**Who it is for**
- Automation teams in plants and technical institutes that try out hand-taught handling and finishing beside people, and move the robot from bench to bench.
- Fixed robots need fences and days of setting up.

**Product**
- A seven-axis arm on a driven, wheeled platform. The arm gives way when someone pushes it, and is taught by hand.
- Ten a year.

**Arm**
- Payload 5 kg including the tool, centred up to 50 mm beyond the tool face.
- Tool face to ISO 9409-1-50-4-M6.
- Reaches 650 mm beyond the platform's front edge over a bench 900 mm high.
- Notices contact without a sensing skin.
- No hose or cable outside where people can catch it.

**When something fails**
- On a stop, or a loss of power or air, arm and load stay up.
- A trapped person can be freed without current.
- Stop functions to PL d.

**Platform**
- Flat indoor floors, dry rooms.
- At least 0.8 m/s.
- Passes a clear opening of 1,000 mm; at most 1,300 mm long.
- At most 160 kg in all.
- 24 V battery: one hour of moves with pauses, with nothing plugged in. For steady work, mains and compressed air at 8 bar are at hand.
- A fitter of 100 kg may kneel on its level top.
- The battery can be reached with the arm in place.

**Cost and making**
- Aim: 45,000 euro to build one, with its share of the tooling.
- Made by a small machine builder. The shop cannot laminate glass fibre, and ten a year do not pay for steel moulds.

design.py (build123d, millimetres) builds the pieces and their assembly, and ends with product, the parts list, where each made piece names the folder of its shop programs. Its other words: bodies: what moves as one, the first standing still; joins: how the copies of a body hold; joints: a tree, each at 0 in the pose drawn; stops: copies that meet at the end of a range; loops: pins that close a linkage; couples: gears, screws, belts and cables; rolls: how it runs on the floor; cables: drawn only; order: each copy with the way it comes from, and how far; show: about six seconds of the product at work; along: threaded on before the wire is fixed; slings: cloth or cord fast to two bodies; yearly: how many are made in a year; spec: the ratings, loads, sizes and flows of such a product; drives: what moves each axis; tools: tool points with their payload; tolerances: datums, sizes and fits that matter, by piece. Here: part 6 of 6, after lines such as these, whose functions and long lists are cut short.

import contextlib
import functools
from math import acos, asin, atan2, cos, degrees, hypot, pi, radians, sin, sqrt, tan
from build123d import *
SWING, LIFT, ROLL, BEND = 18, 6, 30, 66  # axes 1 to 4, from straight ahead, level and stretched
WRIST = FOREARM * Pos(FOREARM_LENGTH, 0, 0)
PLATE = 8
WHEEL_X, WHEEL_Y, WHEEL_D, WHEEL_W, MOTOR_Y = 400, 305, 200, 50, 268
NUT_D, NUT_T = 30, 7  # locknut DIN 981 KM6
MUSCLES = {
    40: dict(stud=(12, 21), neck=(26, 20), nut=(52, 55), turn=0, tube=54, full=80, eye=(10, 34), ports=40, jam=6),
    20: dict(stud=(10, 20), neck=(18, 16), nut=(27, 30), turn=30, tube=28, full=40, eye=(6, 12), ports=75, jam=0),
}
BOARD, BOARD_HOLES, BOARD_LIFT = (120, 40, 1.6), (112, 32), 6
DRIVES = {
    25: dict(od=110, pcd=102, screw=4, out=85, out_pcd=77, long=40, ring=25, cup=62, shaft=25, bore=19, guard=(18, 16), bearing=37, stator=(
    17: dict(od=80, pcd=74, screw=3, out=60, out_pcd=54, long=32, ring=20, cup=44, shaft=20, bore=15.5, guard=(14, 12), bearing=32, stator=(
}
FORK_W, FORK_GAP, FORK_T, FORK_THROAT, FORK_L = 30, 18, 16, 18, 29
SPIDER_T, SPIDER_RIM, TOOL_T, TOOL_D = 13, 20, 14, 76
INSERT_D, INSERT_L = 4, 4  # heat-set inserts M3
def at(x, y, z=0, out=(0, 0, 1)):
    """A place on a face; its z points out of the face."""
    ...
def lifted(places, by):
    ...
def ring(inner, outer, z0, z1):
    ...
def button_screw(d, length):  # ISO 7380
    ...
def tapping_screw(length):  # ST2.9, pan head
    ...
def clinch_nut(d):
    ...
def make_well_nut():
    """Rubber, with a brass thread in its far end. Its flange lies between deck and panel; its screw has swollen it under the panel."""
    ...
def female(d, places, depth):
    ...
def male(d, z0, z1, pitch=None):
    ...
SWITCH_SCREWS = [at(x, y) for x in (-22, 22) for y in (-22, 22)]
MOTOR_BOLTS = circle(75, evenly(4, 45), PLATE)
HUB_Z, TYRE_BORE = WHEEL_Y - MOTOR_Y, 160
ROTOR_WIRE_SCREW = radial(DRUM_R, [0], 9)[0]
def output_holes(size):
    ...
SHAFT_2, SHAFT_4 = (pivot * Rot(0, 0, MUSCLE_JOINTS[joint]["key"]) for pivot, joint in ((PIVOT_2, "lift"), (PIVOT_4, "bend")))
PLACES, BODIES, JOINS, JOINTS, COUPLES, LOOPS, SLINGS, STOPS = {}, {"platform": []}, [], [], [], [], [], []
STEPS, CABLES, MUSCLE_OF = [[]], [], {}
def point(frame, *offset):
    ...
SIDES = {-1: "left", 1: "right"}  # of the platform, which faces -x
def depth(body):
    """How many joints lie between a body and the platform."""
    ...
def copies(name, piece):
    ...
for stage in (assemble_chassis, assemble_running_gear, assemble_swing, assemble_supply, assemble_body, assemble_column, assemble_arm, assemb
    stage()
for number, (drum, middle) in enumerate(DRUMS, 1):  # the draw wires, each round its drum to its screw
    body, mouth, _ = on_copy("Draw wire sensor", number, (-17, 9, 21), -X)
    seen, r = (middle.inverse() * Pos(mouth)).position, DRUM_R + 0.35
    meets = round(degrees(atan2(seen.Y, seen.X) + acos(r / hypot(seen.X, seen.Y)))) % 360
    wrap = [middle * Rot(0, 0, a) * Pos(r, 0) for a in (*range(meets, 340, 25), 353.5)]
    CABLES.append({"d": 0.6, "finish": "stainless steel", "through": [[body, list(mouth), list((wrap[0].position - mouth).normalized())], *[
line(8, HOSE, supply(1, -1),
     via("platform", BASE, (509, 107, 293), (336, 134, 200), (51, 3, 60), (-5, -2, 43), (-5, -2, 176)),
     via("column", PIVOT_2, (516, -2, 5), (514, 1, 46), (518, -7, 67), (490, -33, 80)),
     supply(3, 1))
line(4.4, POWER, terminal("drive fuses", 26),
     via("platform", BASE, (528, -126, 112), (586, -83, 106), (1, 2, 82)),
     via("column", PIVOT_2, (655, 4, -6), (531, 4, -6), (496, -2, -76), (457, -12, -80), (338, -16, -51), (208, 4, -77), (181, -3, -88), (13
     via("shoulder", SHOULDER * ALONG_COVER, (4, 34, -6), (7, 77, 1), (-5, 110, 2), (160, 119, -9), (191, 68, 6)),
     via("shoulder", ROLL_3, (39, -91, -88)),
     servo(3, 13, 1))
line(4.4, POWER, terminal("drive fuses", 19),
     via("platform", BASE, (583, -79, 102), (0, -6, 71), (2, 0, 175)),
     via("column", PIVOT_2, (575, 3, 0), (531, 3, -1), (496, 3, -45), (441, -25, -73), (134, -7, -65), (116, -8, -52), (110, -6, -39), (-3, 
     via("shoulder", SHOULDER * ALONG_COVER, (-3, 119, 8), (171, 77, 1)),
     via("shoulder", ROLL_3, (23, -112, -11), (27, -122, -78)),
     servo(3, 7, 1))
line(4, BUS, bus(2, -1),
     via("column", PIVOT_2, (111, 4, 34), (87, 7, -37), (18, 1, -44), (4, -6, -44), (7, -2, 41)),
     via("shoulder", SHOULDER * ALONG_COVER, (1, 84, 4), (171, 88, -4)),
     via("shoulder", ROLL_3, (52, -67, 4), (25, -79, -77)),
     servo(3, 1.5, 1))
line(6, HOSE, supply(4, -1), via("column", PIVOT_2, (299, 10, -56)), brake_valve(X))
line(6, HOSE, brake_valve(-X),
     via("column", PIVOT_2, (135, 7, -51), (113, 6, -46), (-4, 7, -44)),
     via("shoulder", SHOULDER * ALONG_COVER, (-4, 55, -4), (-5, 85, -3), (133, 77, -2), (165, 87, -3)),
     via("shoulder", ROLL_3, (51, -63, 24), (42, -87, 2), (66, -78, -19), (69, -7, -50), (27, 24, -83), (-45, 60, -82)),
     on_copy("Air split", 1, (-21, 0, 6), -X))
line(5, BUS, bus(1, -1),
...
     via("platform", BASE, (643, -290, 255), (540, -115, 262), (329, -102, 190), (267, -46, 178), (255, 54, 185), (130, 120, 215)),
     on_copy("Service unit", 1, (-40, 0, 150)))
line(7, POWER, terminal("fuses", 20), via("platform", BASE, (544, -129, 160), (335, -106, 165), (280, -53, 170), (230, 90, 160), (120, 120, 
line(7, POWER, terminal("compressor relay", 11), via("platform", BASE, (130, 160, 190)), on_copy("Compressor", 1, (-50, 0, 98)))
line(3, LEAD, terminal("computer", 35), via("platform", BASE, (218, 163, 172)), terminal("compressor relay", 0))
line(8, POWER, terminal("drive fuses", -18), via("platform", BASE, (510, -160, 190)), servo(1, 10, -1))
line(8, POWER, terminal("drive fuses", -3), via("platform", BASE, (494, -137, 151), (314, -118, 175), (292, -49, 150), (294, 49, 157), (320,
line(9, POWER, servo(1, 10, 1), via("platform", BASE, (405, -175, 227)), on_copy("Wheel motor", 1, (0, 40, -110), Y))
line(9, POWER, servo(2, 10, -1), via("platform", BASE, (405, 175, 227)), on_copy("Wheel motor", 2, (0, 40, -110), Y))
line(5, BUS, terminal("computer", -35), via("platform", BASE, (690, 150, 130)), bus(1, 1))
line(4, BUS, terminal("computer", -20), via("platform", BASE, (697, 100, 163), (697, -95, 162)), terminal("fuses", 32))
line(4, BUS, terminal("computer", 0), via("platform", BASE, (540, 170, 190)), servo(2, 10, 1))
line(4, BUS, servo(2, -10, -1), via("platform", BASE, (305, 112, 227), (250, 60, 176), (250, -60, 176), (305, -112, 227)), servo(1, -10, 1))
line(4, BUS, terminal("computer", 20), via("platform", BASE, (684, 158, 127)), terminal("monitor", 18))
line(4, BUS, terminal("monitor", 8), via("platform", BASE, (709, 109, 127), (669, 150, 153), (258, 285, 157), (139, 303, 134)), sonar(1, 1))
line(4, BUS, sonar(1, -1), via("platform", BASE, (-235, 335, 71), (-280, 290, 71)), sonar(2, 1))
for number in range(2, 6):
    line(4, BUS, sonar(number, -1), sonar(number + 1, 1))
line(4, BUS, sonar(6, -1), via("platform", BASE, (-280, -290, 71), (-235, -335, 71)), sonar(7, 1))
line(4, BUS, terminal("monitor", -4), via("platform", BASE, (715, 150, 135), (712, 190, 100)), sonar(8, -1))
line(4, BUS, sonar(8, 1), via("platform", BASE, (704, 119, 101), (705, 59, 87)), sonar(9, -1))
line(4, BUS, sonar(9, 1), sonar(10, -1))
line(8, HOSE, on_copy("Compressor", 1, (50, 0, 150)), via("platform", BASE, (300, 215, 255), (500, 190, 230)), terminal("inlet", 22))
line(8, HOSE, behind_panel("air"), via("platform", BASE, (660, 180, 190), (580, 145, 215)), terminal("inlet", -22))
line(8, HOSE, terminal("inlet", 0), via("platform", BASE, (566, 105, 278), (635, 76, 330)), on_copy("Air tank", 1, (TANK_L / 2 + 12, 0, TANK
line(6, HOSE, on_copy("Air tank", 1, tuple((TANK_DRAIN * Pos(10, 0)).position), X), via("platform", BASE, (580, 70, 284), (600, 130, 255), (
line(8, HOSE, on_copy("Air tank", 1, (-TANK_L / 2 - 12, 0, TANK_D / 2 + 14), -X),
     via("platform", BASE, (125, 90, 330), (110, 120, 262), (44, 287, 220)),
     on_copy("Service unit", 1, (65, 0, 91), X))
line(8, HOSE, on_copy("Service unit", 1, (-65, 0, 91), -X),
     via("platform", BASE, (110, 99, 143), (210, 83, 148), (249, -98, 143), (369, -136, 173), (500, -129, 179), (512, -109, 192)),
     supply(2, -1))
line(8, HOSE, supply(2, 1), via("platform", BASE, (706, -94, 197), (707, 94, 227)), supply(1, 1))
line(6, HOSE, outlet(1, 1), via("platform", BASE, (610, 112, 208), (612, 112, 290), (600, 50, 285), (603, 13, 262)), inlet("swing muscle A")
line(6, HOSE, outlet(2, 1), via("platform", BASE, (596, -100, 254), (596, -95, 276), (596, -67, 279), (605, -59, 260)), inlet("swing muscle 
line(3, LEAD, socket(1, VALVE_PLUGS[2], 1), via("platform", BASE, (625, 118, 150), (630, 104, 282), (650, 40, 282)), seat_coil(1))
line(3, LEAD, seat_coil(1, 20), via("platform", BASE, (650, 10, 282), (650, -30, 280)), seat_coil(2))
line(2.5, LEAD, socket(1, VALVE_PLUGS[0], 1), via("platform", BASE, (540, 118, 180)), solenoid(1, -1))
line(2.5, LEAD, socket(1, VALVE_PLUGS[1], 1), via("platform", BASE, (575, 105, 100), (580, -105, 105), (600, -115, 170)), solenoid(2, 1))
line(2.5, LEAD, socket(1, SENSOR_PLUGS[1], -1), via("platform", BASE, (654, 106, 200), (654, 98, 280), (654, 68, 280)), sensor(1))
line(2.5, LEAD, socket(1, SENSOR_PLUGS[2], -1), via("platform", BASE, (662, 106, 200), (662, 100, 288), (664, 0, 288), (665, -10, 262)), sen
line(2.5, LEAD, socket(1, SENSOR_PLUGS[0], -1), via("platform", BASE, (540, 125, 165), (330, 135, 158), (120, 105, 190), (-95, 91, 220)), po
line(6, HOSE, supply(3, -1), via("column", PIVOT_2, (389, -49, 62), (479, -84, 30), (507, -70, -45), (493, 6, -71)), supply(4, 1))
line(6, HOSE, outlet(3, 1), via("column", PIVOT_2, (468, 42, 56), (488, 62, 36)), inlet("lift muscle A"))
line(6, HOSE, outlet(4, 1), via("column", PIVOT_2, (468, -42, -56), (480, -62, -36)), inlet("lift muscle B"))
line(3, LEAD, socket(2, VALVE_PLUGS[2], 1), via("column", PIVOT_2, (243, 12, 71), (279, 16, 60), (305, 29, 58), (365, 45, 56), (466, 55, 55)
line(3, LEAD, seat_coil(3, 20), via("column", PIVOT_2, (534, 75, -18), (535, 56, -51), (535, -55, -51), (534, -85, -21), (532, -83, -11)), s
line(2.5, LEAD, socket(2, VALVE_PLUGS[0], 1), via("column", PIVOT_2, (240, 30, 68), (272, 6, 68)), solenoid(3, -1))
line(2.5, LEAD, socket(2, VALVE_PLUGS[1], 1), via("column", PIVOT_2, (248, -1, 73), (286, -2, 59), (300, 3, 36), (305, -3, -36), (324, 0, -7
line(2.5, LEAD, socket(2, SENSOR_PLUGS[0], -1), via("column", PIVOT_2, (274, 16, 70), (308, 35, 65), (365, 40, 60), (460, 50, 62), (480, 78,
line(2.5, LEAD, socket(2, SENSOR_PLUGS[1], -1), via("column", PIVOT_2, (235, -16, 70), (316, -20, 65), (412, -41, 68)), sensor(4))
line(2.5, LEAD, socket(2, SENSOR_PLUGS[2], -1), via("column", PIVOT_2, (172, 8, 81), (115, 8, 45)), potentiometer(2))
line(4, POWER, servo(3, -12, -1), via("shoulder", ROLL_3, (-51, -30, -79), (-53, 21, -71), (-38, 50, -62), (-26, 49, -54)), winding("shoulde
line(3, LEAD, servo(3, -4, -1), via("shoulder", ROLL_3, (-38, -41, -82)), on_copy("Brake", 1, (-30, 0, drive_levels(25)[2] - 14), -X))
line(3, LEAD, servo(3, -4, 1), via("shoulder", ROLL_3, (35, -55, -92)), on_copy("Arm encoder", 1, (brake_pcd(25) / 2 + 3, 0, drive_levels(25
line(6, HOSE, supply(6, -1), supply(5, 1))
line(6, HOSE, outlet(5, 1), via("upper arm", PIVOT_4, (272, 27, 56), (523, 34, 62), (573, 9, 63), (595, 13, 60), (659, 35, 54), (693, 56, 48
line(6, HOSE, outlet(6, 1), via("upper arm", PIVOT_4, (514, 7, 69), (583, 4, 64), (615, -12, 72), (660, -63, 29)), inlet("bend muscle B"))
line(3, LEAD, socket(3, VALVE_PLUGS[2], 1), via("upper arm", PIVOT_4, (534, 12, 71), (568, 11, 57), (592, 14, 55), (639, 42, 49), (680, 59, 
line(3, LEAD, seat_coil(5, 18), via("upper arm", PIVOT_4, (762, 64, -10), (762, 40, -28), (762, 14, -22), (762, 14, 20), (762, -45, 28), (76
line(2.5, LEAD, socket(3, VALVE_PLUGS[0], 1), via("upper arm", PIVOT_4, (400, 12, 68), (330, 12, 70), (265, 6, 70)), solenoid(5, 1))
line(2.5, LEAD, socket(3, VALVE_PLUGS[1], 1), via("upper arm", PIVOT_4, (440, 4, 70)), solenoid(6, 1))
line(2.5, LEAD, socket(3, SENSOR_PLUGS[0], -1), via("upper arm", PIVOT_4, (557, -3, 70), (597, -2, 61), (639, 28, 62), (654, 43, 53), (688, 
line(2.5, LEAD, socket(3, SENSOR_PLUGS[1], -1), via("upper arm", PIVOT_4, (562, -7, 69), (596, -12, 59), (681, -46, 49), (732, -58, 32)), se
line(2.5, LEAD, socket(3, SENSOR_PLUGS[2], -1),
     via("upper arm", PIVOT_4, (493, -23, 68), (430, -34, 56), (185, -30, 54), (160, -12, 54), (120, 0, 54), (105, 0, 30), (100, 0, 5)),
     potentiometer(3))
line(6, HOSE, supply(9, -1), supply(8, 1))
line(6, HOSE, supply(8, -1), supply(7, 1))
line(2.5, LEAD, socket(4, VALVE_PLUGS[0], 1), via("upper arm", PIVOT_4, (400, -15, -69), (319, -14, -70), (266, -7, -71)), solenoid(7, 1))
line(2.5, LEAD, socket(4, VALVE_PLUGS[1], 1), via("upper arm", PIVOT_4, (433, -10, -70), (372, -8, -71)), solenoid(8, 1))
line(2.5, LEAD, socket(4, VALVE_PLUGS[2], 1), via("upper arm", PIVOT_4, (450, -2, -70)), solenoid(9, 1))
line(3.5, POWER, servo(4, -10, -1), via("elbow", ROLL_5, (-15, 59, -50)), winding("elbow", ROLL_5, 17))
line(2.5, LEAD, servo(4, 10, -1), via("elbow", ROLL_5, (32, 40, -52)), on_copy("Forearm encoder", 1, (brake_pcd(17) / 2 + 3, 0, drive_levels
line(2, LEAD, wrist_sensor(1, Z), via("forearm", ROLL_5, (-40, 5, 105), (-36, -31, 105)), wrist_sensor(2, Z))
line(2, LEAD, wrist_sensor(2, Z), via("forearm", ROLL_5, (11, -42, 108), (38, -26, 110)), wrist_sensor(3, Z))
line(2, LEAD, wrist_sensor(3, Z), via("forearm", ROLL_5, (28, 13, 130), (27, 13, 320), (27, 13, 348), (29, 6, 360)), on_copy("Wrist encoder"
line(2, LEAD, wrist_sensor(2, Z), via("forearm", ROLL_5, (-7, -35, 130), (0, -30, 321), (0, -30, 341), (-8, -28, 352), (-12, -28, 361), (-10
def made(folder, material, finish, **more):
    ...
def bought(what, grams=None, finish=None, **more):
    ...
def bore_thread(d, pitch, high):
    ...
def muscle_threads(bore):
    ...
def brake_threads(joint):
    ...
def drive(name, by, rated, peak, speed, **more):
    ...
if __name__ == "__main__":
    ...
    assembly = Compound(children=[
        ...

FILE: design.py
        *copies("Sleeve screw", button_screw(3, 12)),  # Sleeve screw
        *copies("Collar screw", button_screw(3, 16)),  # Collar screw
        *copies("Board screw", button_screw(3, 6)),  # Board screw
        *copies("Angle screw", button_screw(5, 10)),  # Angle screw
        *copies("Panel screw", button_screw(4, 16)),  # Panel screw
        *copies("Wire screw", button_screw(3, 4)),  # Wire screw
        *copies("Clinch nut M4", clinch_nut(4)),  # Clinch nut M4
        *copies("Clinch nut M5", clinch_nut(5)),  # Clinch nut M5
        *copies("Well nut", make_well_nut()),  # Well nut
        *copies("Tapping screw", tapping_screw(9.5)),  # Tapping screw
        *copies("Seam screw", button_screw(3, 6)),  # Seam screw
        *copies("Seam insert", ring(3, INSERT_D, -INSERT_L, 0)),  # Seam insert
        *copies("Corner screw", tapping_screw(16)),  # Corner screw

        *copies("Guard tapping screw", tapping_screw(16)),  # Guard tapping screw
    ])

product = {
    "name": "Compliant seven-axis arm with air muscles, on a wheeled platform",
    "yearly": 10,
    "pieces": {
        "Floor pan": made("floor_pan", "mild steel S235", "#1c1c1e paint"),
        "Spine": made("spine", "mild steel S235", "#1c1c1e paint"),
        "Castor beam": made("castor_beam", "mild steel S235", "#1c1c1e paint"),
        "Castor pad": made("castor_pad", "mild steel S235", "#1c1c1e paint"),
        "Column pad": made("column_pad", "mild steel S235", "#1c1c1e paint"),
        "Head tray": made("head_tray", "mild steel S235", "#1c1c1e paint"),
        "Muscle anchor": made("muscle_anchor", "mild steel S235", "#1c1c1e paint"),
        "Motor plate": made("motor_plate", "mild steel S235", "#1c1c1e paint"),
        "Outrigger": made("outrigger", "mild steel S235", "#1c1c1e paint"),
        "Tank bearer": made("tank_bearer", "mild steel S235", "#1c1c1e paint"),
        "Deck bracket": made("deck_bracket", "mild steel S235", "#1c1c1e paint"),
        "Nose": made("nose", "ABS", "#b6b6b8 paint"),
        "Left side panel": made("left_side_panel", "ABS", "#b6b6b8 paint"),
        "Right side panel": made("right_side_panel", "ABS", "#b6b6b8 paint"),
        "Left fender": made("left_fender", "ABS", "#b6b6b8 paint"),
        "Right fender": made("right_fender", "ABS", "#b6b6b8 paint"),
        "Rear hood": made("rear_hood", "ABS", "#b6b6b8 paint"),
        "Front hood": made("front_hood", "PA12", "#b6b6b8 paint"),
        "Left corner cowl": made("left_corner_cowl", "PA12", "#b6b6b8 paint"),
        "Right corner cowl": made("right_corner_cowl", "PA12", "#b6b6b8 paint"),
        "Sleeve half": made("sleeve_half", "PA12", "#b6b6b8 paint"),
        "Sleeve back": made("sleeve_back", "PA12", "#b6b6b8 paint"),
        "Head front": made("head_front", "PA12", "#b6b6b8 paint"),
        "Head back": made("head_back", "PA12", "#b6b6b8 paint"),
        "Deck": made("deck", "aluminium 5052-H32", "#8d877e paint"),
        "Rear panel": made("rear_panel", "aluminium 5052-H32", "#b6b6b8 paint"),
        "Front bumper": made("front_bumper", "stainless steel 304", "#8e928e paint"),
        "Side bumper": made("side_bumper", "stainless steel 304", "#8e928e paint"),
        "Bumper corner": made("bumper_corner", "PA12", "#1c1c1e paint"),
        "Hood bracket": made("hood_bracket", "mild steel S235", "zinc steel"),
        "Hood lug": made("hood_lug", "PA12", "black plastic"),
        "Tail lug": made("tail_lug", "PA12", "black plastic"),
        "Sensor bracket": made("sensor_bracket", "mild steel S235", "zinc steel"),
        "Stop lever": made("stop_lever", "mild steel S235", "blackened steel"),
        "Swing stop lever": made("swing_stop_lever", "mild steel S235", "blackened steel"),
        "Lift stop lever": made("lift_stop_lever", "structural steel S355", "blackened steel"),
        "Swing stop plate": made("swing_stop_plate", "mild steel S235", "blackened steel"),
        "Lift stop plate": made("lift_stop_plate", "aluminium 6061-T6", "aluminium"),
        "Bend stop plate": made("bend_stop_plate", "mild steel S235", "blackened steel"),
        "Swing chain guard": made("swing_chain_guard", "PA12", "black plastic"),
        "Lift chain guard": made("lift_chain_guard", "PA12", "black plastic"),
        "Bend chain guard": made("bend_chain_guard", "PA12", "black plastic"),
        "Panel angle": made("panel_angle", "aluminium 6061-T6", "aluminium"),
        "Deck post": made("deck_post", "aluminium 6061-T6", "aluminium"),
        "Deck bearer": made("deck_bearer", "aluminium 6061-T6", "aluminium"),
        "Swing housing": made("swing_housing", "aluminium 6061-T6", "aluminium"),
        "Bearing block": made("bearing_block", "aluminium 6061-T6", "aluminium"),
        "Brake sleeve": made("brake_sleeve", "aluminium 6061-T6", "aluminium"),
        "Wire drum": made("wire_drum", "aluminium 6061-T6", "aluminium"),
        "Bearing spacer": made("bearing_spacer", "aluminium 6061-T6", "aluminium"),
        "Turntable": made("turntable", "aluminium 6061-T6", "aluminium"),
        "Column cheek": made("column_cheek", "aluminium 6061-T6", "aluminium"),
        "Head tie": made("head_tie", "aluminium 6061-T6", "aluminium"),
        "Column web": made("column_web", "aluminium 5052-H32", "aluminium"),
        "Sleeve rib": made("sleeve_rib", "aluminium 6061-T6", "aluminium"),
        "Shoulder carrier": made("shoulder_carrier", "aluminium 6061-T6", "aluminium"),
        "Shoulder bracket": made("shoulder_bracket", "aluminium 6061-T6", "aluminium"),
        "Ball rib": made("ball_rib", "aluminium 6061-T6", "aluminium"),
        "Arm anchor": made("arm_anchor", "aluminium 6061-T6", "aluminium"),
        "Arm rail": made("arm_rail", "aluminium 6061-T6", "aluminium"),
        "Arm web": made("arm_web", "aluminium 5052-H32", "aluminium"),
        "Elbow bracket": made("elbow_bracket", "aluminium 6061-T6", "aluminium"),
        "Elbow carrier": made("elbow_carrier", "aluminium 6061-T6", "aluminium"),
        "Forearm flange": made("forearm_flange", "aluminium 6061-T6", "aluminium"),
        "Wrist anchor": made("wrist_anchor", "aluminium 6061-T6", "aluminium"),
        "Wrist spider": made("wrist_spider", "aluminium 6061-T6", "aluminium"),
        "Pitch fork": made("pitch_fork", "aluminium 6061-T6", "aluminium"),
        "Yaw fork": made("yaw_fork", "aluminium 6061-T6", "aluminium"),
        "Tool flange": made("tool_flange", "aluminium 6061-T6", "aluminium"),
        "Swing shaft": made("swing_shaft", "steel C45", "blackened steel"),
        "Pivot shaft": made("pivot_shaft", "steel C45", "blackened steel"),
        "Cardan cross": made("cardan_cross", "steel C45", "blackened steel"),
        "Pitch pin": made("pitch_pin", "steel C45", "steel"),
        "Wrist support": made("wrist_support", "structural steel S355", "blackened steel"),
        "Support flange": made("support_flange", "structural steel S355", "blackened steel"),
        "Front bulkhead": made("front_bulkhead", "aluminium 6061-T6", "aluminium"),
        "Rear rib": made("rear_rib", "aluminium 6061-T6", "aluminium"),
        "Rib spacer": made("rib_spacer", "aluminium 6061-T6", "aluminium"),
        "Anchor spacer": made("anchor_spacer", "aluminium 6061-T6", "aluminium"),
        "Left ball shell": made("left_ball_shell", "ABS", "#2f8c14 paint"),
        "Left arm shell": made("left_arm_shell", "ABS", "#2f8c14 paint"),
        "Left elbow cap": made("left_elbow_cap", "PA12", "#b6b6b8 paint"),
        "Left forearm shell": made("left_forearm_shell", "PA12", "#2f8c14 paint"),
        "Right ball shell": made("right_ball_shell", "ABS", "#2f8c14 paint"),
        "Right arm shell": made("right_arm_shell", "ABS", "#2f8c14 paint"),
        "Elbow dome": made("elbow_dome", "PA12", "#2f8c14 paint"),
        "Right elbow cap": made("right_elbow_cap", "PA12", "#b6b6b8 paint"),
        "Right forearm shell": made("right_forearm_shell", "PA12", "#2f8c14 paint"),
        "Shoulder cover": made("shoulder_cover", "PA12", "#2f8c14 paint"),
        "Cover back": made("cover_back", "PA12", "#2f8c14 paint"),
        "Seam strap": made("seam_strap", "PA12", "black plastic"),
        "Seam tab": made("seam_tab", "PA12", "black plastic"),
        "Cheek back": made("cheek_back", "ABS", "black plastic"),
        "Valve board": made("valve_board", "FR4", "green plastic"),
        "Front trim": bought("edge trim strip, cut to length", finish="black rubber", material="rubber EPDM"),
        "Rear trim": bought("edge trim strip, cut to length", finish="black rubber", material="rubber EPDM"),
        "Seam trim": bought("edge trim strip, cut to length", finish="black rubber", material="rubber EPDM"),
        "Wrist cuff": bought("round bellows of coated cloth 81 / 76 x 56, six folds", 15, "black fabric", material="fabric"),
        "Forearm cuff tie": bought("cable tie 3.6 x 300", 1.3, "black plastic", material="PA66"),
        "Hand cuff tie": bought("cable tie 3.6 x 300", 1.3, "black plastic", material="PA66"),
        "Battery": bought("LiFePO4 battery 24 V 30 Ah, 90 A steady, with protection circuit and thermistor", 7200, "#23364f plastic"),
        "Compressor": bought("piston compressor 24 V 200 W, 8 bar, with pressure switch and check valve", 4300, "dark grey paint"),
        "Compressor relay": bought("power relay 24 V 30 A in its socket, with suppressor diode", 60, "black plastic"),
        "Service unit": bought("air service unit G1/4: filter, regulator 6 bar, branch, and shut-off valve 24 V that vents", 900, "grey plastic"),
        "Air inlet": bought("inlet manifold G1/4: two check valves, and a water separator with automatic drain", 380, "grey plastic"),
        "Computer": bought("fanless computer 24 V 25 W with two CAN ports and WLAN", 1300, "dark grey paint"),
        "Fuse block": bought("fuse block 100 A for six blade fuses, with two M6 studs on each of its bars and terminals for the bus", 260, "black plastic"),
        "Drive fuse block": bought("fuse block 100 A for four blade fuses, with an M6 stud on each of its bars", 170, "black plastic"),
        "Main fuse": bought("bolt-down fuse 80 A 32 V in its covered holder", 60, "black plastic"),
        "Charge fuse": bought("blade fuse 10 A in its covered holder, with a terminal for the return", 35, "black plastic"),
        "Elbow fuse": bought("blade fuse 10 A in its holder, with terminals for return and bus", 12, "black plastic"),
        "Contactor": bought("DC contactor 100 A, coil 24 V, with mirror contact", 430, "grey plastic"),
        "Precharge relay": bought("precharge relay 24 V with resistor 10 ohm 50 W", 110, "black plastic"),
        "Safety relay": bought("two-channel safety relay 24 V, PL e, with two pairs of inputs and six outputs", 340, "yellow plastic"),
        "Stop receiver": bought("radio emergency stop, PL d: receiver 24 V with two contacts, and its hand-held button", 260, "yellow plastic"),
        "Converter": bought("DC/DC converter 24 V to 24 V 150 W", 300, "aluminium"),
        "Range sensor": bought("ultrasonic safety sensor 24 V, CAN", 45, "black plastic"),
        "Range monitor": bought("evaluation unit 24 V for ultrasonic safety sensors, PL d, with switched fields and two outputs", 210, "yellow plastic"),
        "Air tank": bought("aluminium air tank 5 l, 11 bar, with feet, relief valve and drain port", 2100, "#2a5caa paint"),
        "Stop button": bought("emergency stop button, two normally closed contacts", 70, "red plastic", threads=male(22, 0, -14, 1.5)),
        "Column stop button": bought("emergency stop button, short body, two normally closed contacts", 55, "red plastic", threads=male(22, 0, -14, 1.5)),
        "Reset button": bought("push button, one normally open contact", 40, "#2a5caa plastic", threads=male(22, 0, -14, 1.5)),
        "Release button": bought("3/2 push-button air valve, spring return, with push-in fittings 4, the one from the tank with adjustable choke", 50, "black plastic", threads=male(22, 0, -14, 1.5)),
        "Main switch": bought("battery isolator 100 A 48 V, two M8 studs, for four screws M4 on 44 x 44", 210, "black plastic", threads=female(4, lifted(SWITCH_SCREWS, -2), 9)),
        "Charge socket": bought("charging socket 24 V 10 A", 70, "black plastic", threads=male(22, 0, -14, 1.5)),
        "Air coupling": bought("bulkhead air coupling, self-sealing", 70, "brass", threads=male(22, 0, -14, 1.5)),
        "Drain cock": bought("bulkhead drain cock, with push-in fitting 6", 70, "brass", threads=male(22, 0, -14, 1.5)),
        "Panel nut": bought("lock nut M22x1.5", 8, "black plastic", threads=bore_thread(22, 1.5, 5)),
        "Castor plate": bought("swivel castor 100 x 32, height 128, 150 kg", 300, "zinc steel"),
        "Castor fork": bought("swivel castor 100 x 32, height 128, 150 kg", 380, "zinc steel"),
        "Castor wheel": bought("swivel castor 100 x 32, height 128, 150 kg", 320, "black rubber"),
        "Wheel motor": bought("brushless gear motor 24 V 250 W, 22 N m at the shaft of its planetary gearbox, with encoder and holding brake", 3700, "black paint", threads=female(6, lifted(MOTOR_BOLTS, -PLATE), 16)),
        "Wheel shaft": bought("brushless gear motor 24 V 250 W, 22 N m at the shaft of its planetary gearbox, with encoder and holding brake", 300, "steel", threads=female(6, [at(0, 0, HUB_Z + WHEEL_W / 2 - 1)], 19)),
        "Drive wheel": bought("drive wheel 200 x 50, aluminium centre with bonded tyre, bore 20 with keyway", 950, "aluminium", material="aluminium 6061-T6"),
        "Drive tyre": bought("drive wheel 200 x 50, aluminium centre with bonded tyre, bore 20 with keyway", 640, "black rubber", material="rubber"),
        "Hub washer": bought("shaft end washer 6.4 x 30 x 3", 16, "zinc steel"),
        "Servo drive": bought("servo drive 24 V 20 A, CAN, with brake output and safe torque off", 70, "dark grey paint"),
        "Valve": bought("proportional directional valve 5/3, 24 V 4 W, set point 0 to 10 V, with push-in fittings", 110, "aluminium"),
        "Seat valve": bought("3/2 poppet valve, 24 V 2 W, M10, with swivel elbow and suppressor diode; without current it vents through a choke of 1.2", 32, "black plastic", threads=male(10, 0, -6)),
        "Brake valve": bought("3/2 solenoid valve 24 V 1 W, vents without current, with control input (on above 8 V) and push-in fittings", 35, "black plastic"),
        "Board spacer": bought("hexagon spacer M3 x 6, male and female", 1.3, "brass", threads=male(3, 0, -5) + female(3, [at(0, 0, BOARD_LIFT)], 5)),
        "Air split": bought("push-in Y fitting 6 mm", 9, "black plastic"),
        "Pressure sensor": bought("pressure sensor 0 to 10 bar, M5, 5 V", 8, "stainless steel", threads=male(5, 0, -4)),
        "Draw wire sensor": bought("draw-wire sensor 150 mm with potentiometer, 5 V", 30, "black plastic"),
        "Muscle foot": bought("fluidic muscle (pneumatic actuator) 40 mm, 6000 N at 6 bar, screwed ends", 360, "aluminium", threads=muscle_threads(40)),
        "Muscle head": bought("fluidic muscle (pneumatic actuator) 40 mm, 6000 N at 6 bar, screwed ends", 330, "aluminium", threads=female(MUSCLES[40]["eye"][0], [at(0, 0)], MUSCLES[40]["eye"][1])),
        "Swing membrane": bought("fluidic muscle (pneumatic actuator) 40 mm, 6000 N at 6 bar, screwed ends", 125, "black rubber"),
        "Swing membrane end": bought("fluidic muscle (pneumatic actuator) 40 mm, 6000 N at 6 bar, screwed ends", 40, "black rubber"),
        "Swing chain": bought("roller chain 08B-1", 75, "blackened steel"),
        "Lift membrane": bought("fluidic muscle (pneumatic actuator) 40 mm, 6000 N at 6 bar, screwed ends", 85, "black rubber"),
        "Lift membrane end": bought("fluidic muscle (pneumatic actuator) 40 mm, 6000 N at 6 bar, screwed ends", 28, "black rubber"),
        "Lift chain": bought("roller chain 12B-1", 145, "blackened steel"),
        "Bend membrane": bought("fluidic muscle (pneumatic actuator) 40 mm, 6000 N at 6 bar, screwed ends", 150, "black rubber"),
        "Bend membrane end": bought("fluidic muscle (pneumatic actuator) 40 mm, 6000 N at 6 bar, screwed ends", 35, "black rubber"),
        "Bend chain": bought("roller chain 08B-1", 75, "blackened steel"),
        "Wrist muscle foot": bought("fluidic muscle (pneumatic actuator) 20 mm, 1500 N at 6 bar, screwed ends", 95, "aluminium", threads=muscle_threads(20)),
        "Wrist muscle head": bought("fluidic muscle (pneumatic actuator) 20 mm, 1500 N at 6 bar, screwed ends", 80, "aluminium", threads=female(MUSCLES[20]["eye"][0], [at(0, 0)], MUSCLES[20]["eye"][1])),
        "Wrist membrane": bought("fluidic muscle (pneumatic actuator) 20 mm, 1500 N at 6 bar, screwed ends", 21, "black rubber"),
        "Wrist membrane end": bought("fluidic muscle (pneumatic actuator) 20 mm, 1500 N at 6 bar, screwed ends", 9, "black rubber"),
        "Swing sprocket": bought("sprocket 08B-1, 17 teeth, weldable hub 50 x 29, bore 35 with two keyways", 320, "steel", material="steel C45"),
        "Lift sprocket": bought("sprocket 12B-1, 13 teeth, weldable hub 50 on one side, bore 35 with two keyways", 425, "steel", material="steel C45"),
        "Bend sprocket": bought("sprocket 08B-1, 16 teeth, weldable hub 50 on one side, bore 35 with two keyways", 245, "steel", material="steel C45"),
        "Chain anchor": bought("chain tensioner bolt 08B, M10", 40, "zinc steel", threads=male(10, 14, 60)),
        "Lift chain anchor": bought("chain tensioner bolt 12B, M10", 60, "zinc steel", threads=male(10, 17, 60)),
        "Tensioner nut": bought("ISO4035 M10"),
        "Jam nut": bought("ISO4035 M12"),
        "Foot nut": bought("ISO4035 M10, thread lock"),
        "Stop pad": bought("buffer strip 10 x 6, 90 Shore A, cut to length", finish="black rubber", material="rubber NBR"),
        "Swing buffer": bought("buffer strip 20 x 10, polyurethane 92 Shore A, cut 26 long", finish="black rubber", material="TPU"),
        "Upper buffer": bought("buffer strip 20 x 10, polyurethane 92 Shore A, cut to length", finish="black rubber", material="TPU"),
        "Lower buffer": bought("buffer strip 20 x 20, polyurethane 92 Shore A, cut to length", finish="black rubber", material="TPU"),
        "Key": bought("parallel key DIN 6885 A 10 x 8 x 36", 21, "steel"),
        "Shim": bought("shim ring DIN 988 35 x 45 x 1", 5, "steel"),
        "Nut shim": bought("shim ring DIN 988 30 x 42 x 1", 5, "steel"),
        "Locknut": bought("bearing locknut DIN 981 KM6 M30x1.5, thread lock", 43, "steel", threads=bore_thread(NUT_D, 1.5, NUT_T)),
        "Swing bearing inner": bought("ball bearing 6207-2RS", 110, "steel"),
        "Swing bearing outer": bought("ball bearing 6207-2RS", 180, "steel"),
        "Pivot bearing inner": bought("ball bearing 61907-2RS", 32, "steel"),
        "Pivot bearing outer": bought("ball bearing 61907-2RS", 48, "steel"),
        "Arm flexspline": bought("strain wave reducer size 25, ratio 100, hollow, with crossed-roller output bearing", 210, "steel"),
        "Arm output bearing": bought("strain wave reducer size 25, ratio 100, hollow, with crossed-roller output bearing", 520, "blackened steel"),
        "Arm circular spline": bought("strain wave reducer size 25, ratio 100, hollow, with crossed-roller output bearing", 480, "steel", threads=female(DRIVES[25]["screw"], output_holes(25), 12)),
        "Arm wave generator": bought("strain wave reducer size 25, ratio 100, hollow, with crossed-roller output bearing", 170, "steel"),
        "Arm stator": bought("frameless brushless motor 69 x 26, 24 V, 0.9 N m, 2.8 N m peak", 270, "copper"),
        "Arm rotor": bought("frameless brushless motor 69 x 26, 24 V, 0.9 N m, 2.8 N m peak", 90, "blackened steel"),
        "Arm rotor bearing inner": bought("BEARING 6805"),
        "Arm rotor bearing outer": bought("BEARING 6805"),
        "Arm seal": bought("shaft seal 25 x 33 x 4", 4, "black rubber", material="rubber NBR"),
        "Arm encoder": bought("absolute multi-turn ring encoder, bore 25, 5 V", 20, "black plastic"),
        "Arm encoder ring": bought("absolute multi-turn ring encoder, bore 25, 5 V", 10, "steel"),
        "Arm motor housing": made("arm_motor_housing", "aluminium 6061-T6", "aluminium"),
        "Arm motor cap": made("arm_motor_cap", "aluminium 6061-T6", "aluminium"),
        "Arm rotor shaft": made("arm_rotor_shaft", "steel C45", "blackened steel"),
        "Arm guard tube": made("arm_guard_tube", "aluminium 6061-T6", "aluminium"),
        "Arm tube steady": made("arm_tube_steady", "aluminium 6061-T6", "aluminium"),
        "Arm steady bush": bought("flanged polymer plain bush 18 x 20 x 3.5", 1, "grey plastic"),
        "Forearm flexspline": bought("strain wave reducer size 17, ratio 100, hollow, with crossed-roller output bearing", 85, "steel"),
        "Forearm output bearing": bought("strain wave reducer size 17, ratio 100, hollow, with crossed-roller output bearing", 200, "blackened steel"),
        "Forearm circular spline": bought("strain wave reducer size 17, ratio 100, hollow, with crossed-roller output bearing", 190, "steel", threads=female(DRIVES[17]["screw"], output_holes(17), 12)),
        "Forearm wave generator": bought("strain wave reducer size 17, ratio 100, hollow, with crossed-roller output bearing", 65, "steel"),
        "Forearm stator": bought("frameless brushless motor 50 x 20, 24 V, 0.3 N m, 0.9 N m peak", 105, "copper"),
        "Forearm rotor": bought("frameless brushless motor 50 x 20, 24 V, 0.3 N m, 0.9 N m peak", 35, "blackened steel"),
        "Forearm rotor bearing inner": bought("BEARING 6804"),
        "Forearm rotor bearing outer": bought("BEARING 6804"),
        "Forearm seal": bought("shaft seal 20 x 28 x 4", 4, "black rubber", material="rubber NBR"),
        "Forearm encoder": bought("absolute multi-turn ring encoder, bore 20, 5 V", 20, "black plastic"),
        "Forearm encoder ring": bought("absolute multi-turn ring encoder, bore 20, 5 V", 10, "steel"),
        "Forearm motor housing": made("forearm_motor_housing", "aluminium 6061-T6", "aluminium"),
        "Forearm motor cap": made("forearm_motor_cap", "aluminium 6061-T6", "aluminium"),
        "Forearm rotor shaft": made("forearm_rotor_shaft", "steel C45", "blackened steel"),
        "Forearm guard tube": made("forearm_guard_tube", "aluminium 6061-T6", "aluminium"),
        "Forearm tube steady": made("forearm_tube_steady", "aluminium 6061-T6", "aluminium"),
        "Forearm steady bush": bought("flanged polymer plain bush 14 x 16 x 3.5", 1, "grey plastic"),
        "Arm roll stop": made("arm_roll_stop", "mild steel S235", "zinc steel"),
        "Arm stop screw": bought("ISO4762 M4x45"),
        "Forearm roll stop": made("forearm_roll_stop", "mild steel S235", "zinc steel"),
        "Forearm stop screw": bought("ISO4762 M3x35"),
        "Arm stop lug": bought("ISO4762 M8x12"),
        "Forearm stop lug": bought("ISO4762 M6x10"),
        "Lead bush": bought("rubber cable bush for a hole of 7", finish="black rubber", material="rubber CR"),
        "Brake": bought("spring-applied brake 24 V 7 W, 1.2 N m", 260, "blackened steel"),
        "Brake disc": bought("spring-applied brake 24 V 7 W, 1.2 N m", 35, "steel"),
        "Lift brake": bought("spring-applied disc brake 200 N m, released by air at 4 bar, with quick-exhaust valve; hub 35 with two keyways", 1300, "blackened steel", threads=brake_threads("lift")),
        "Lift brake rotor": bought("spring-applied disc brake 200 N m, released by air at 4 bar, with quick-exhaust valve; hub 35 with two keyways", 450, "steel", threads=female(3, [ROTOR_WIRE_SCREW], 7)),
        "Bend brake": bought("spring-applied disc brake 80 N m, released by air at 4 bar, with quick-exhaust valve; hub 35 with two keyways", 650, "blackened steel", threads=brake_threads("bend")),
        "Bend brake rotor": bought("spring-applied disc brake 80 N m, released by air at 4 bar, with quick-exhaust valve; hub 35 with two keyways", 300, "steel", threads=female(3, [ROTOR_WIRE_SCREW], 7)),
        "Wrist encoder": bought("absolute magnetic angle encoder 12 mm with its rotor magnet, 5 V, analogue", 3, "black plastic"),
        "Encoder magnet": bought("absolute magnetic angle encoder 12 mm with its rotor magnet, 5 V, analogue", 0.2, "steel"),
        "Pull rod": bought("pull link M6, 2 kN in tension: axial ball joint, rod and pinned universal joint 13 (DIN 808, 45 degrees) with its thread cut to 6", 20, "steel"),
        "Muscle stud": bought("pull link M6, 2 kN in tension: axial ball joint, rod and pinned universal joint 13 (DIN 808, 45 degrees) with its thread cut to 6", 11, "steel", threads=male(6, 0, -9)),
        "Hand stud": bought("pull link M6, 2 kN in tension: axial ball joint, rod and pinned universal joint 13 (DIN 808, 45 degrees) with its thread cut to 6", 14, "steel", threads=male(6, 0, -6)),
        "Link cross": bought("pull link M6, 2 kN in tension: axial ball joint, rod and pinned universal joint 13 (DIN 808, 45 degrees) with its thread cut to 6", 2, "steel"),
        "Pitch bush": bought("PTFE-lined plain bush 8 x 10 x 6", 1.3, "bronze"),
        "Yaw bush": bought("PTFE-lined plain bush 5 x 7 x 6", 0.8, "bronze"),
        "Yaw pin": bought("hardened dowel pin ISO 8734 5 x 30", 4.6, "steel"),
        "Fork dowel": bought("ISO2338 5x10"),
        "Support dowel": bought("ISO2338 5x14"),
        "Flange dowel": bought("ISO2338 8x20"),
        "Rail dowel": bought("ISO2338 6x24"),
        "Stop dowel": bought("ISO2338 6x16"),
        "Castor bolt": bought("ISO4762 M8x12"),
        "Motor bolt": bought("ISO4762 M6x20"),
        "Hub screw": bought("ISO4762 M6x20"),
        "Housing bolt": bought("ISO4762 M8x25"),
        "Tank bolt": bought("ISO4762 M8x12"),
        "Unit screw": bought("ISO4762 M5x8"),
        "Bearer screw": bought("ISO4762 M5x16"),
        "Sensor screw": bought("ISO4762 M4x8"),
        "Servo screw": bought("ISO4762 M3x8"),
        "Valve screw": bought("ISO4762 M4x25"),
        "Spine valve screw": bought("ISO4762 M4x20"),
        "Stop screw": bought("ISO7380 M5x16"),
        "Guard screw": bought("ISO4762 M4x20"),
        "Flange bolt": bought("ISO4762 M6x25"),
        "Cheek bolt": bought("ISO4762 M8x35"),
        "Block screw": bought("ISO4762 M5x20"),
        "Rib screw": bought("ISO7380 M5x16"),
        "Carrier bolt": bought("ISO4762 M8x30"),
        "Shoulder flange bolt": bought("ISO4762 M6x30"),
        "Arm tie screw": bought("ISO4762 M4x60"),
        "Forearm tie screw": bought("ISO4762 M3x50"),
        "Arm reducer screw": bought("ISO4762 M4x35"),
        "Forearm reducer screw": bought("ISO4762 M3x30"),

        "Brake screw": bought("ISO4762 M3x45"),
        "Encoder screw": bought("ISO4762 M3x20"),
        "Arm output screw": bought("ISO4762 M4x25"),
        "Forearm output screw": bought("ISO4762 M3x16"),
        "Rail screw": bought("ISO4762 M6x16"),
        "Bulkhead screw": bought("ISO4762 M5x16"),
        "Rear rib screw": bought("ISO4762 M5x16"),
        "Ball rib screw": bought("ISO4762 M5x40"),
        "Elbow bolt": bought("ISO4762 M6x16"),
        "Cover screw": bought("ISO4762 M4x20"),
        "Spacer screw": bought("ISO4762 M5x50"),
        "Support screw": bought("ISO4762 M8x20"),
        "Fork screw": bought("ISO4762 M6x20"),
        "Hand screw": bought("ISO4762 M6x12"),
        "Draw wire screw": bought("ISO4762 M4x12"),
        "Split screw": bought("ISO4762 M3x16"),
        "Pan screw": bought("ISO7380 M5x8"),
        "Column web screw": bought("ISO7380 M5x8"),
        "Arm web screw": bought("ISO7380 M4x8"),
        "Post screw": bought("ISO7380 M5x16"),
        "Deck screw": bought("ISO7380 M5x12"),
        "Hood screw": bought("ISO7380 M4x8"),
        "Shell screw": bought("ISO7380 M3x8"),
        "Sleeve screw": bought("ISO7380 M3x12"),
        "Collar screw": bought("ISO7380 M3x16"),
        "Board screw": bought("ISO7380 M3x6"),
        "Angle screw": bought("ISO7380 M5x10"),
        "Panel screw": bought("ISO7380 M4x16"),
        "Wire screw": bought("ISO7380 M3x4"),
        "Clinch nut M4": bought("CLINCH M4"),
        "Clinch nut M5": bought("CLINCH M5"),
        "Well nut": bought("rubber well nut M4 x 13 with brass insert, for a hole of 8", 1.5, "black rubber", material="rubber EPDM", threads=female(4, [at(0, 0, -7)], 6)),
        "Tapping screw": bought("TAPPING 2.9x9.5"),
        "Seam screw": bought("ISO7380 M3x6"),
        "Seam insert": bought("INSERT M3x4"),
        "Corner screw": bought("TAPPING 2.9x16"),
        "Guard tapping screw": bought("TAPPING 2.9x16"),
    },
    "bodies": BODIES,
    "joins": JOINS,  # the screws of joints, ribs, webs, drives and wheels are set with thread lock; those of the shells go in dry
    "joints": sorted(JOINTS, key=lambda j: depth(j["moves"])),  # a muscle's head has no guide: it hangs on its chain or rod
    "stops": STOPS,
    "loops": LOOPS,
    "couples": COUPLES,
    "slings": SLINGS,  # the cuff is cloth, tied to the forearm and to the hand
    "rolls": {"along": [-1, 0, 0], "wheels": [[f"{name} {wheel}", f"{tyre}-{k}"] for wheel, tyre in (("wheel", "Drive tyre"), ("castor wheel", "Castor wheel")) for k, name in enumerate(SIDES.values(), 1)]},
    # A muscle's pull falls as it shortens. "rated" is what it gives at 6 bar at the weakest place where the whole load can act: the end of the
    # travel (15 to 22% shorter), or for the lift the level arm (8% shorter; 55 N m are left at the top, where 36 are needed).
    # Two muscles share each of axes 1, 2 and 4, and three share the wrist; "by" names one of them
    "drives": [
        drive("swing", MUSCLE_OF["swing muscle A"]["by"], 40, 195, 60),
        drive("lift", MUSCLE_OF["lift muscle A"]["by"], 140, 230, 60, brake=True),
        drive("arm roll", ["Arm stator-1", "Arm rotor-1"], 67, 157, 120, brake=True),
        drive("bend", MUSCLE_OF["bend muscle A"]["by"], 70, 195, 90, brake=True),
        drive("forearm roll", ["Forearm stator-1", "Forearm rotor-1"], 24, 54, 150),
        drive("wrist pitch", MUSCLE_OF["wrist muscle 1"]["by"], 5, 20, 120),
        drive("wrist yaw", MUSCLE_OF["wrist muscle 2"]["by"], 5, 20, 120),
        *[drive(f"{name} wheel", [f"Wheel motor-{k}", f"Wheel shaft-{k}"], 22, 36, 560, brake=True) for k, name in enumerate(SIDES.values(), 1)],
    ],
    "tools": [{"on": "Tool flange-1", "at": point(WRIST, FORK_L + TOOL_T, 0, 0), "payload_kg": 5}],
    "tolerances": {"together": [["Swing stop plate", "Swing housing"], ["Lift stop plate", "Column cheek"], ["Bend stop plate", "Bearing block"], ["Arm rail", "Arm anchor"],
                                ["Support flange", "Wrist anchor"], ["Support flange", "Wrist spider"]]},
    "cables": CABLES,
    "order": STEPS[0],  # muscles, sensors, ball studs and chain anchors are screwed in
    "show": [
        {"move": {"roll": 250, "lift": -25, "arm roll": ROLL}, "seconds": 1.3},
        {"move": {"swing": 60, "lift": 20, "bend": -20, "wrist pitch": 25}, "seconds": 1.4},
        {"move": {"forearm roll": 80, "wrist yaw": 30, "wrist pitch": 0}, "seconds": 0.8},
        {"move": {"swing": -50, "lift": -15, "bend": 45, "arm roll": -40, "forearm roll": -60, "wrist yaw": -30}, "seconds": 1.7},
        {"move": {"roll": 0, "swing": 0, "lift": 0, "bend": 0, "arm roll": 0, "forearm roll": 0, "wrist yaw": 0}, "seconds": 1.3},
    ],
    "spec": {"grams": 130000, "volts": 24, "mates": [["Tool flange-1", "PCD 50"]]},
}
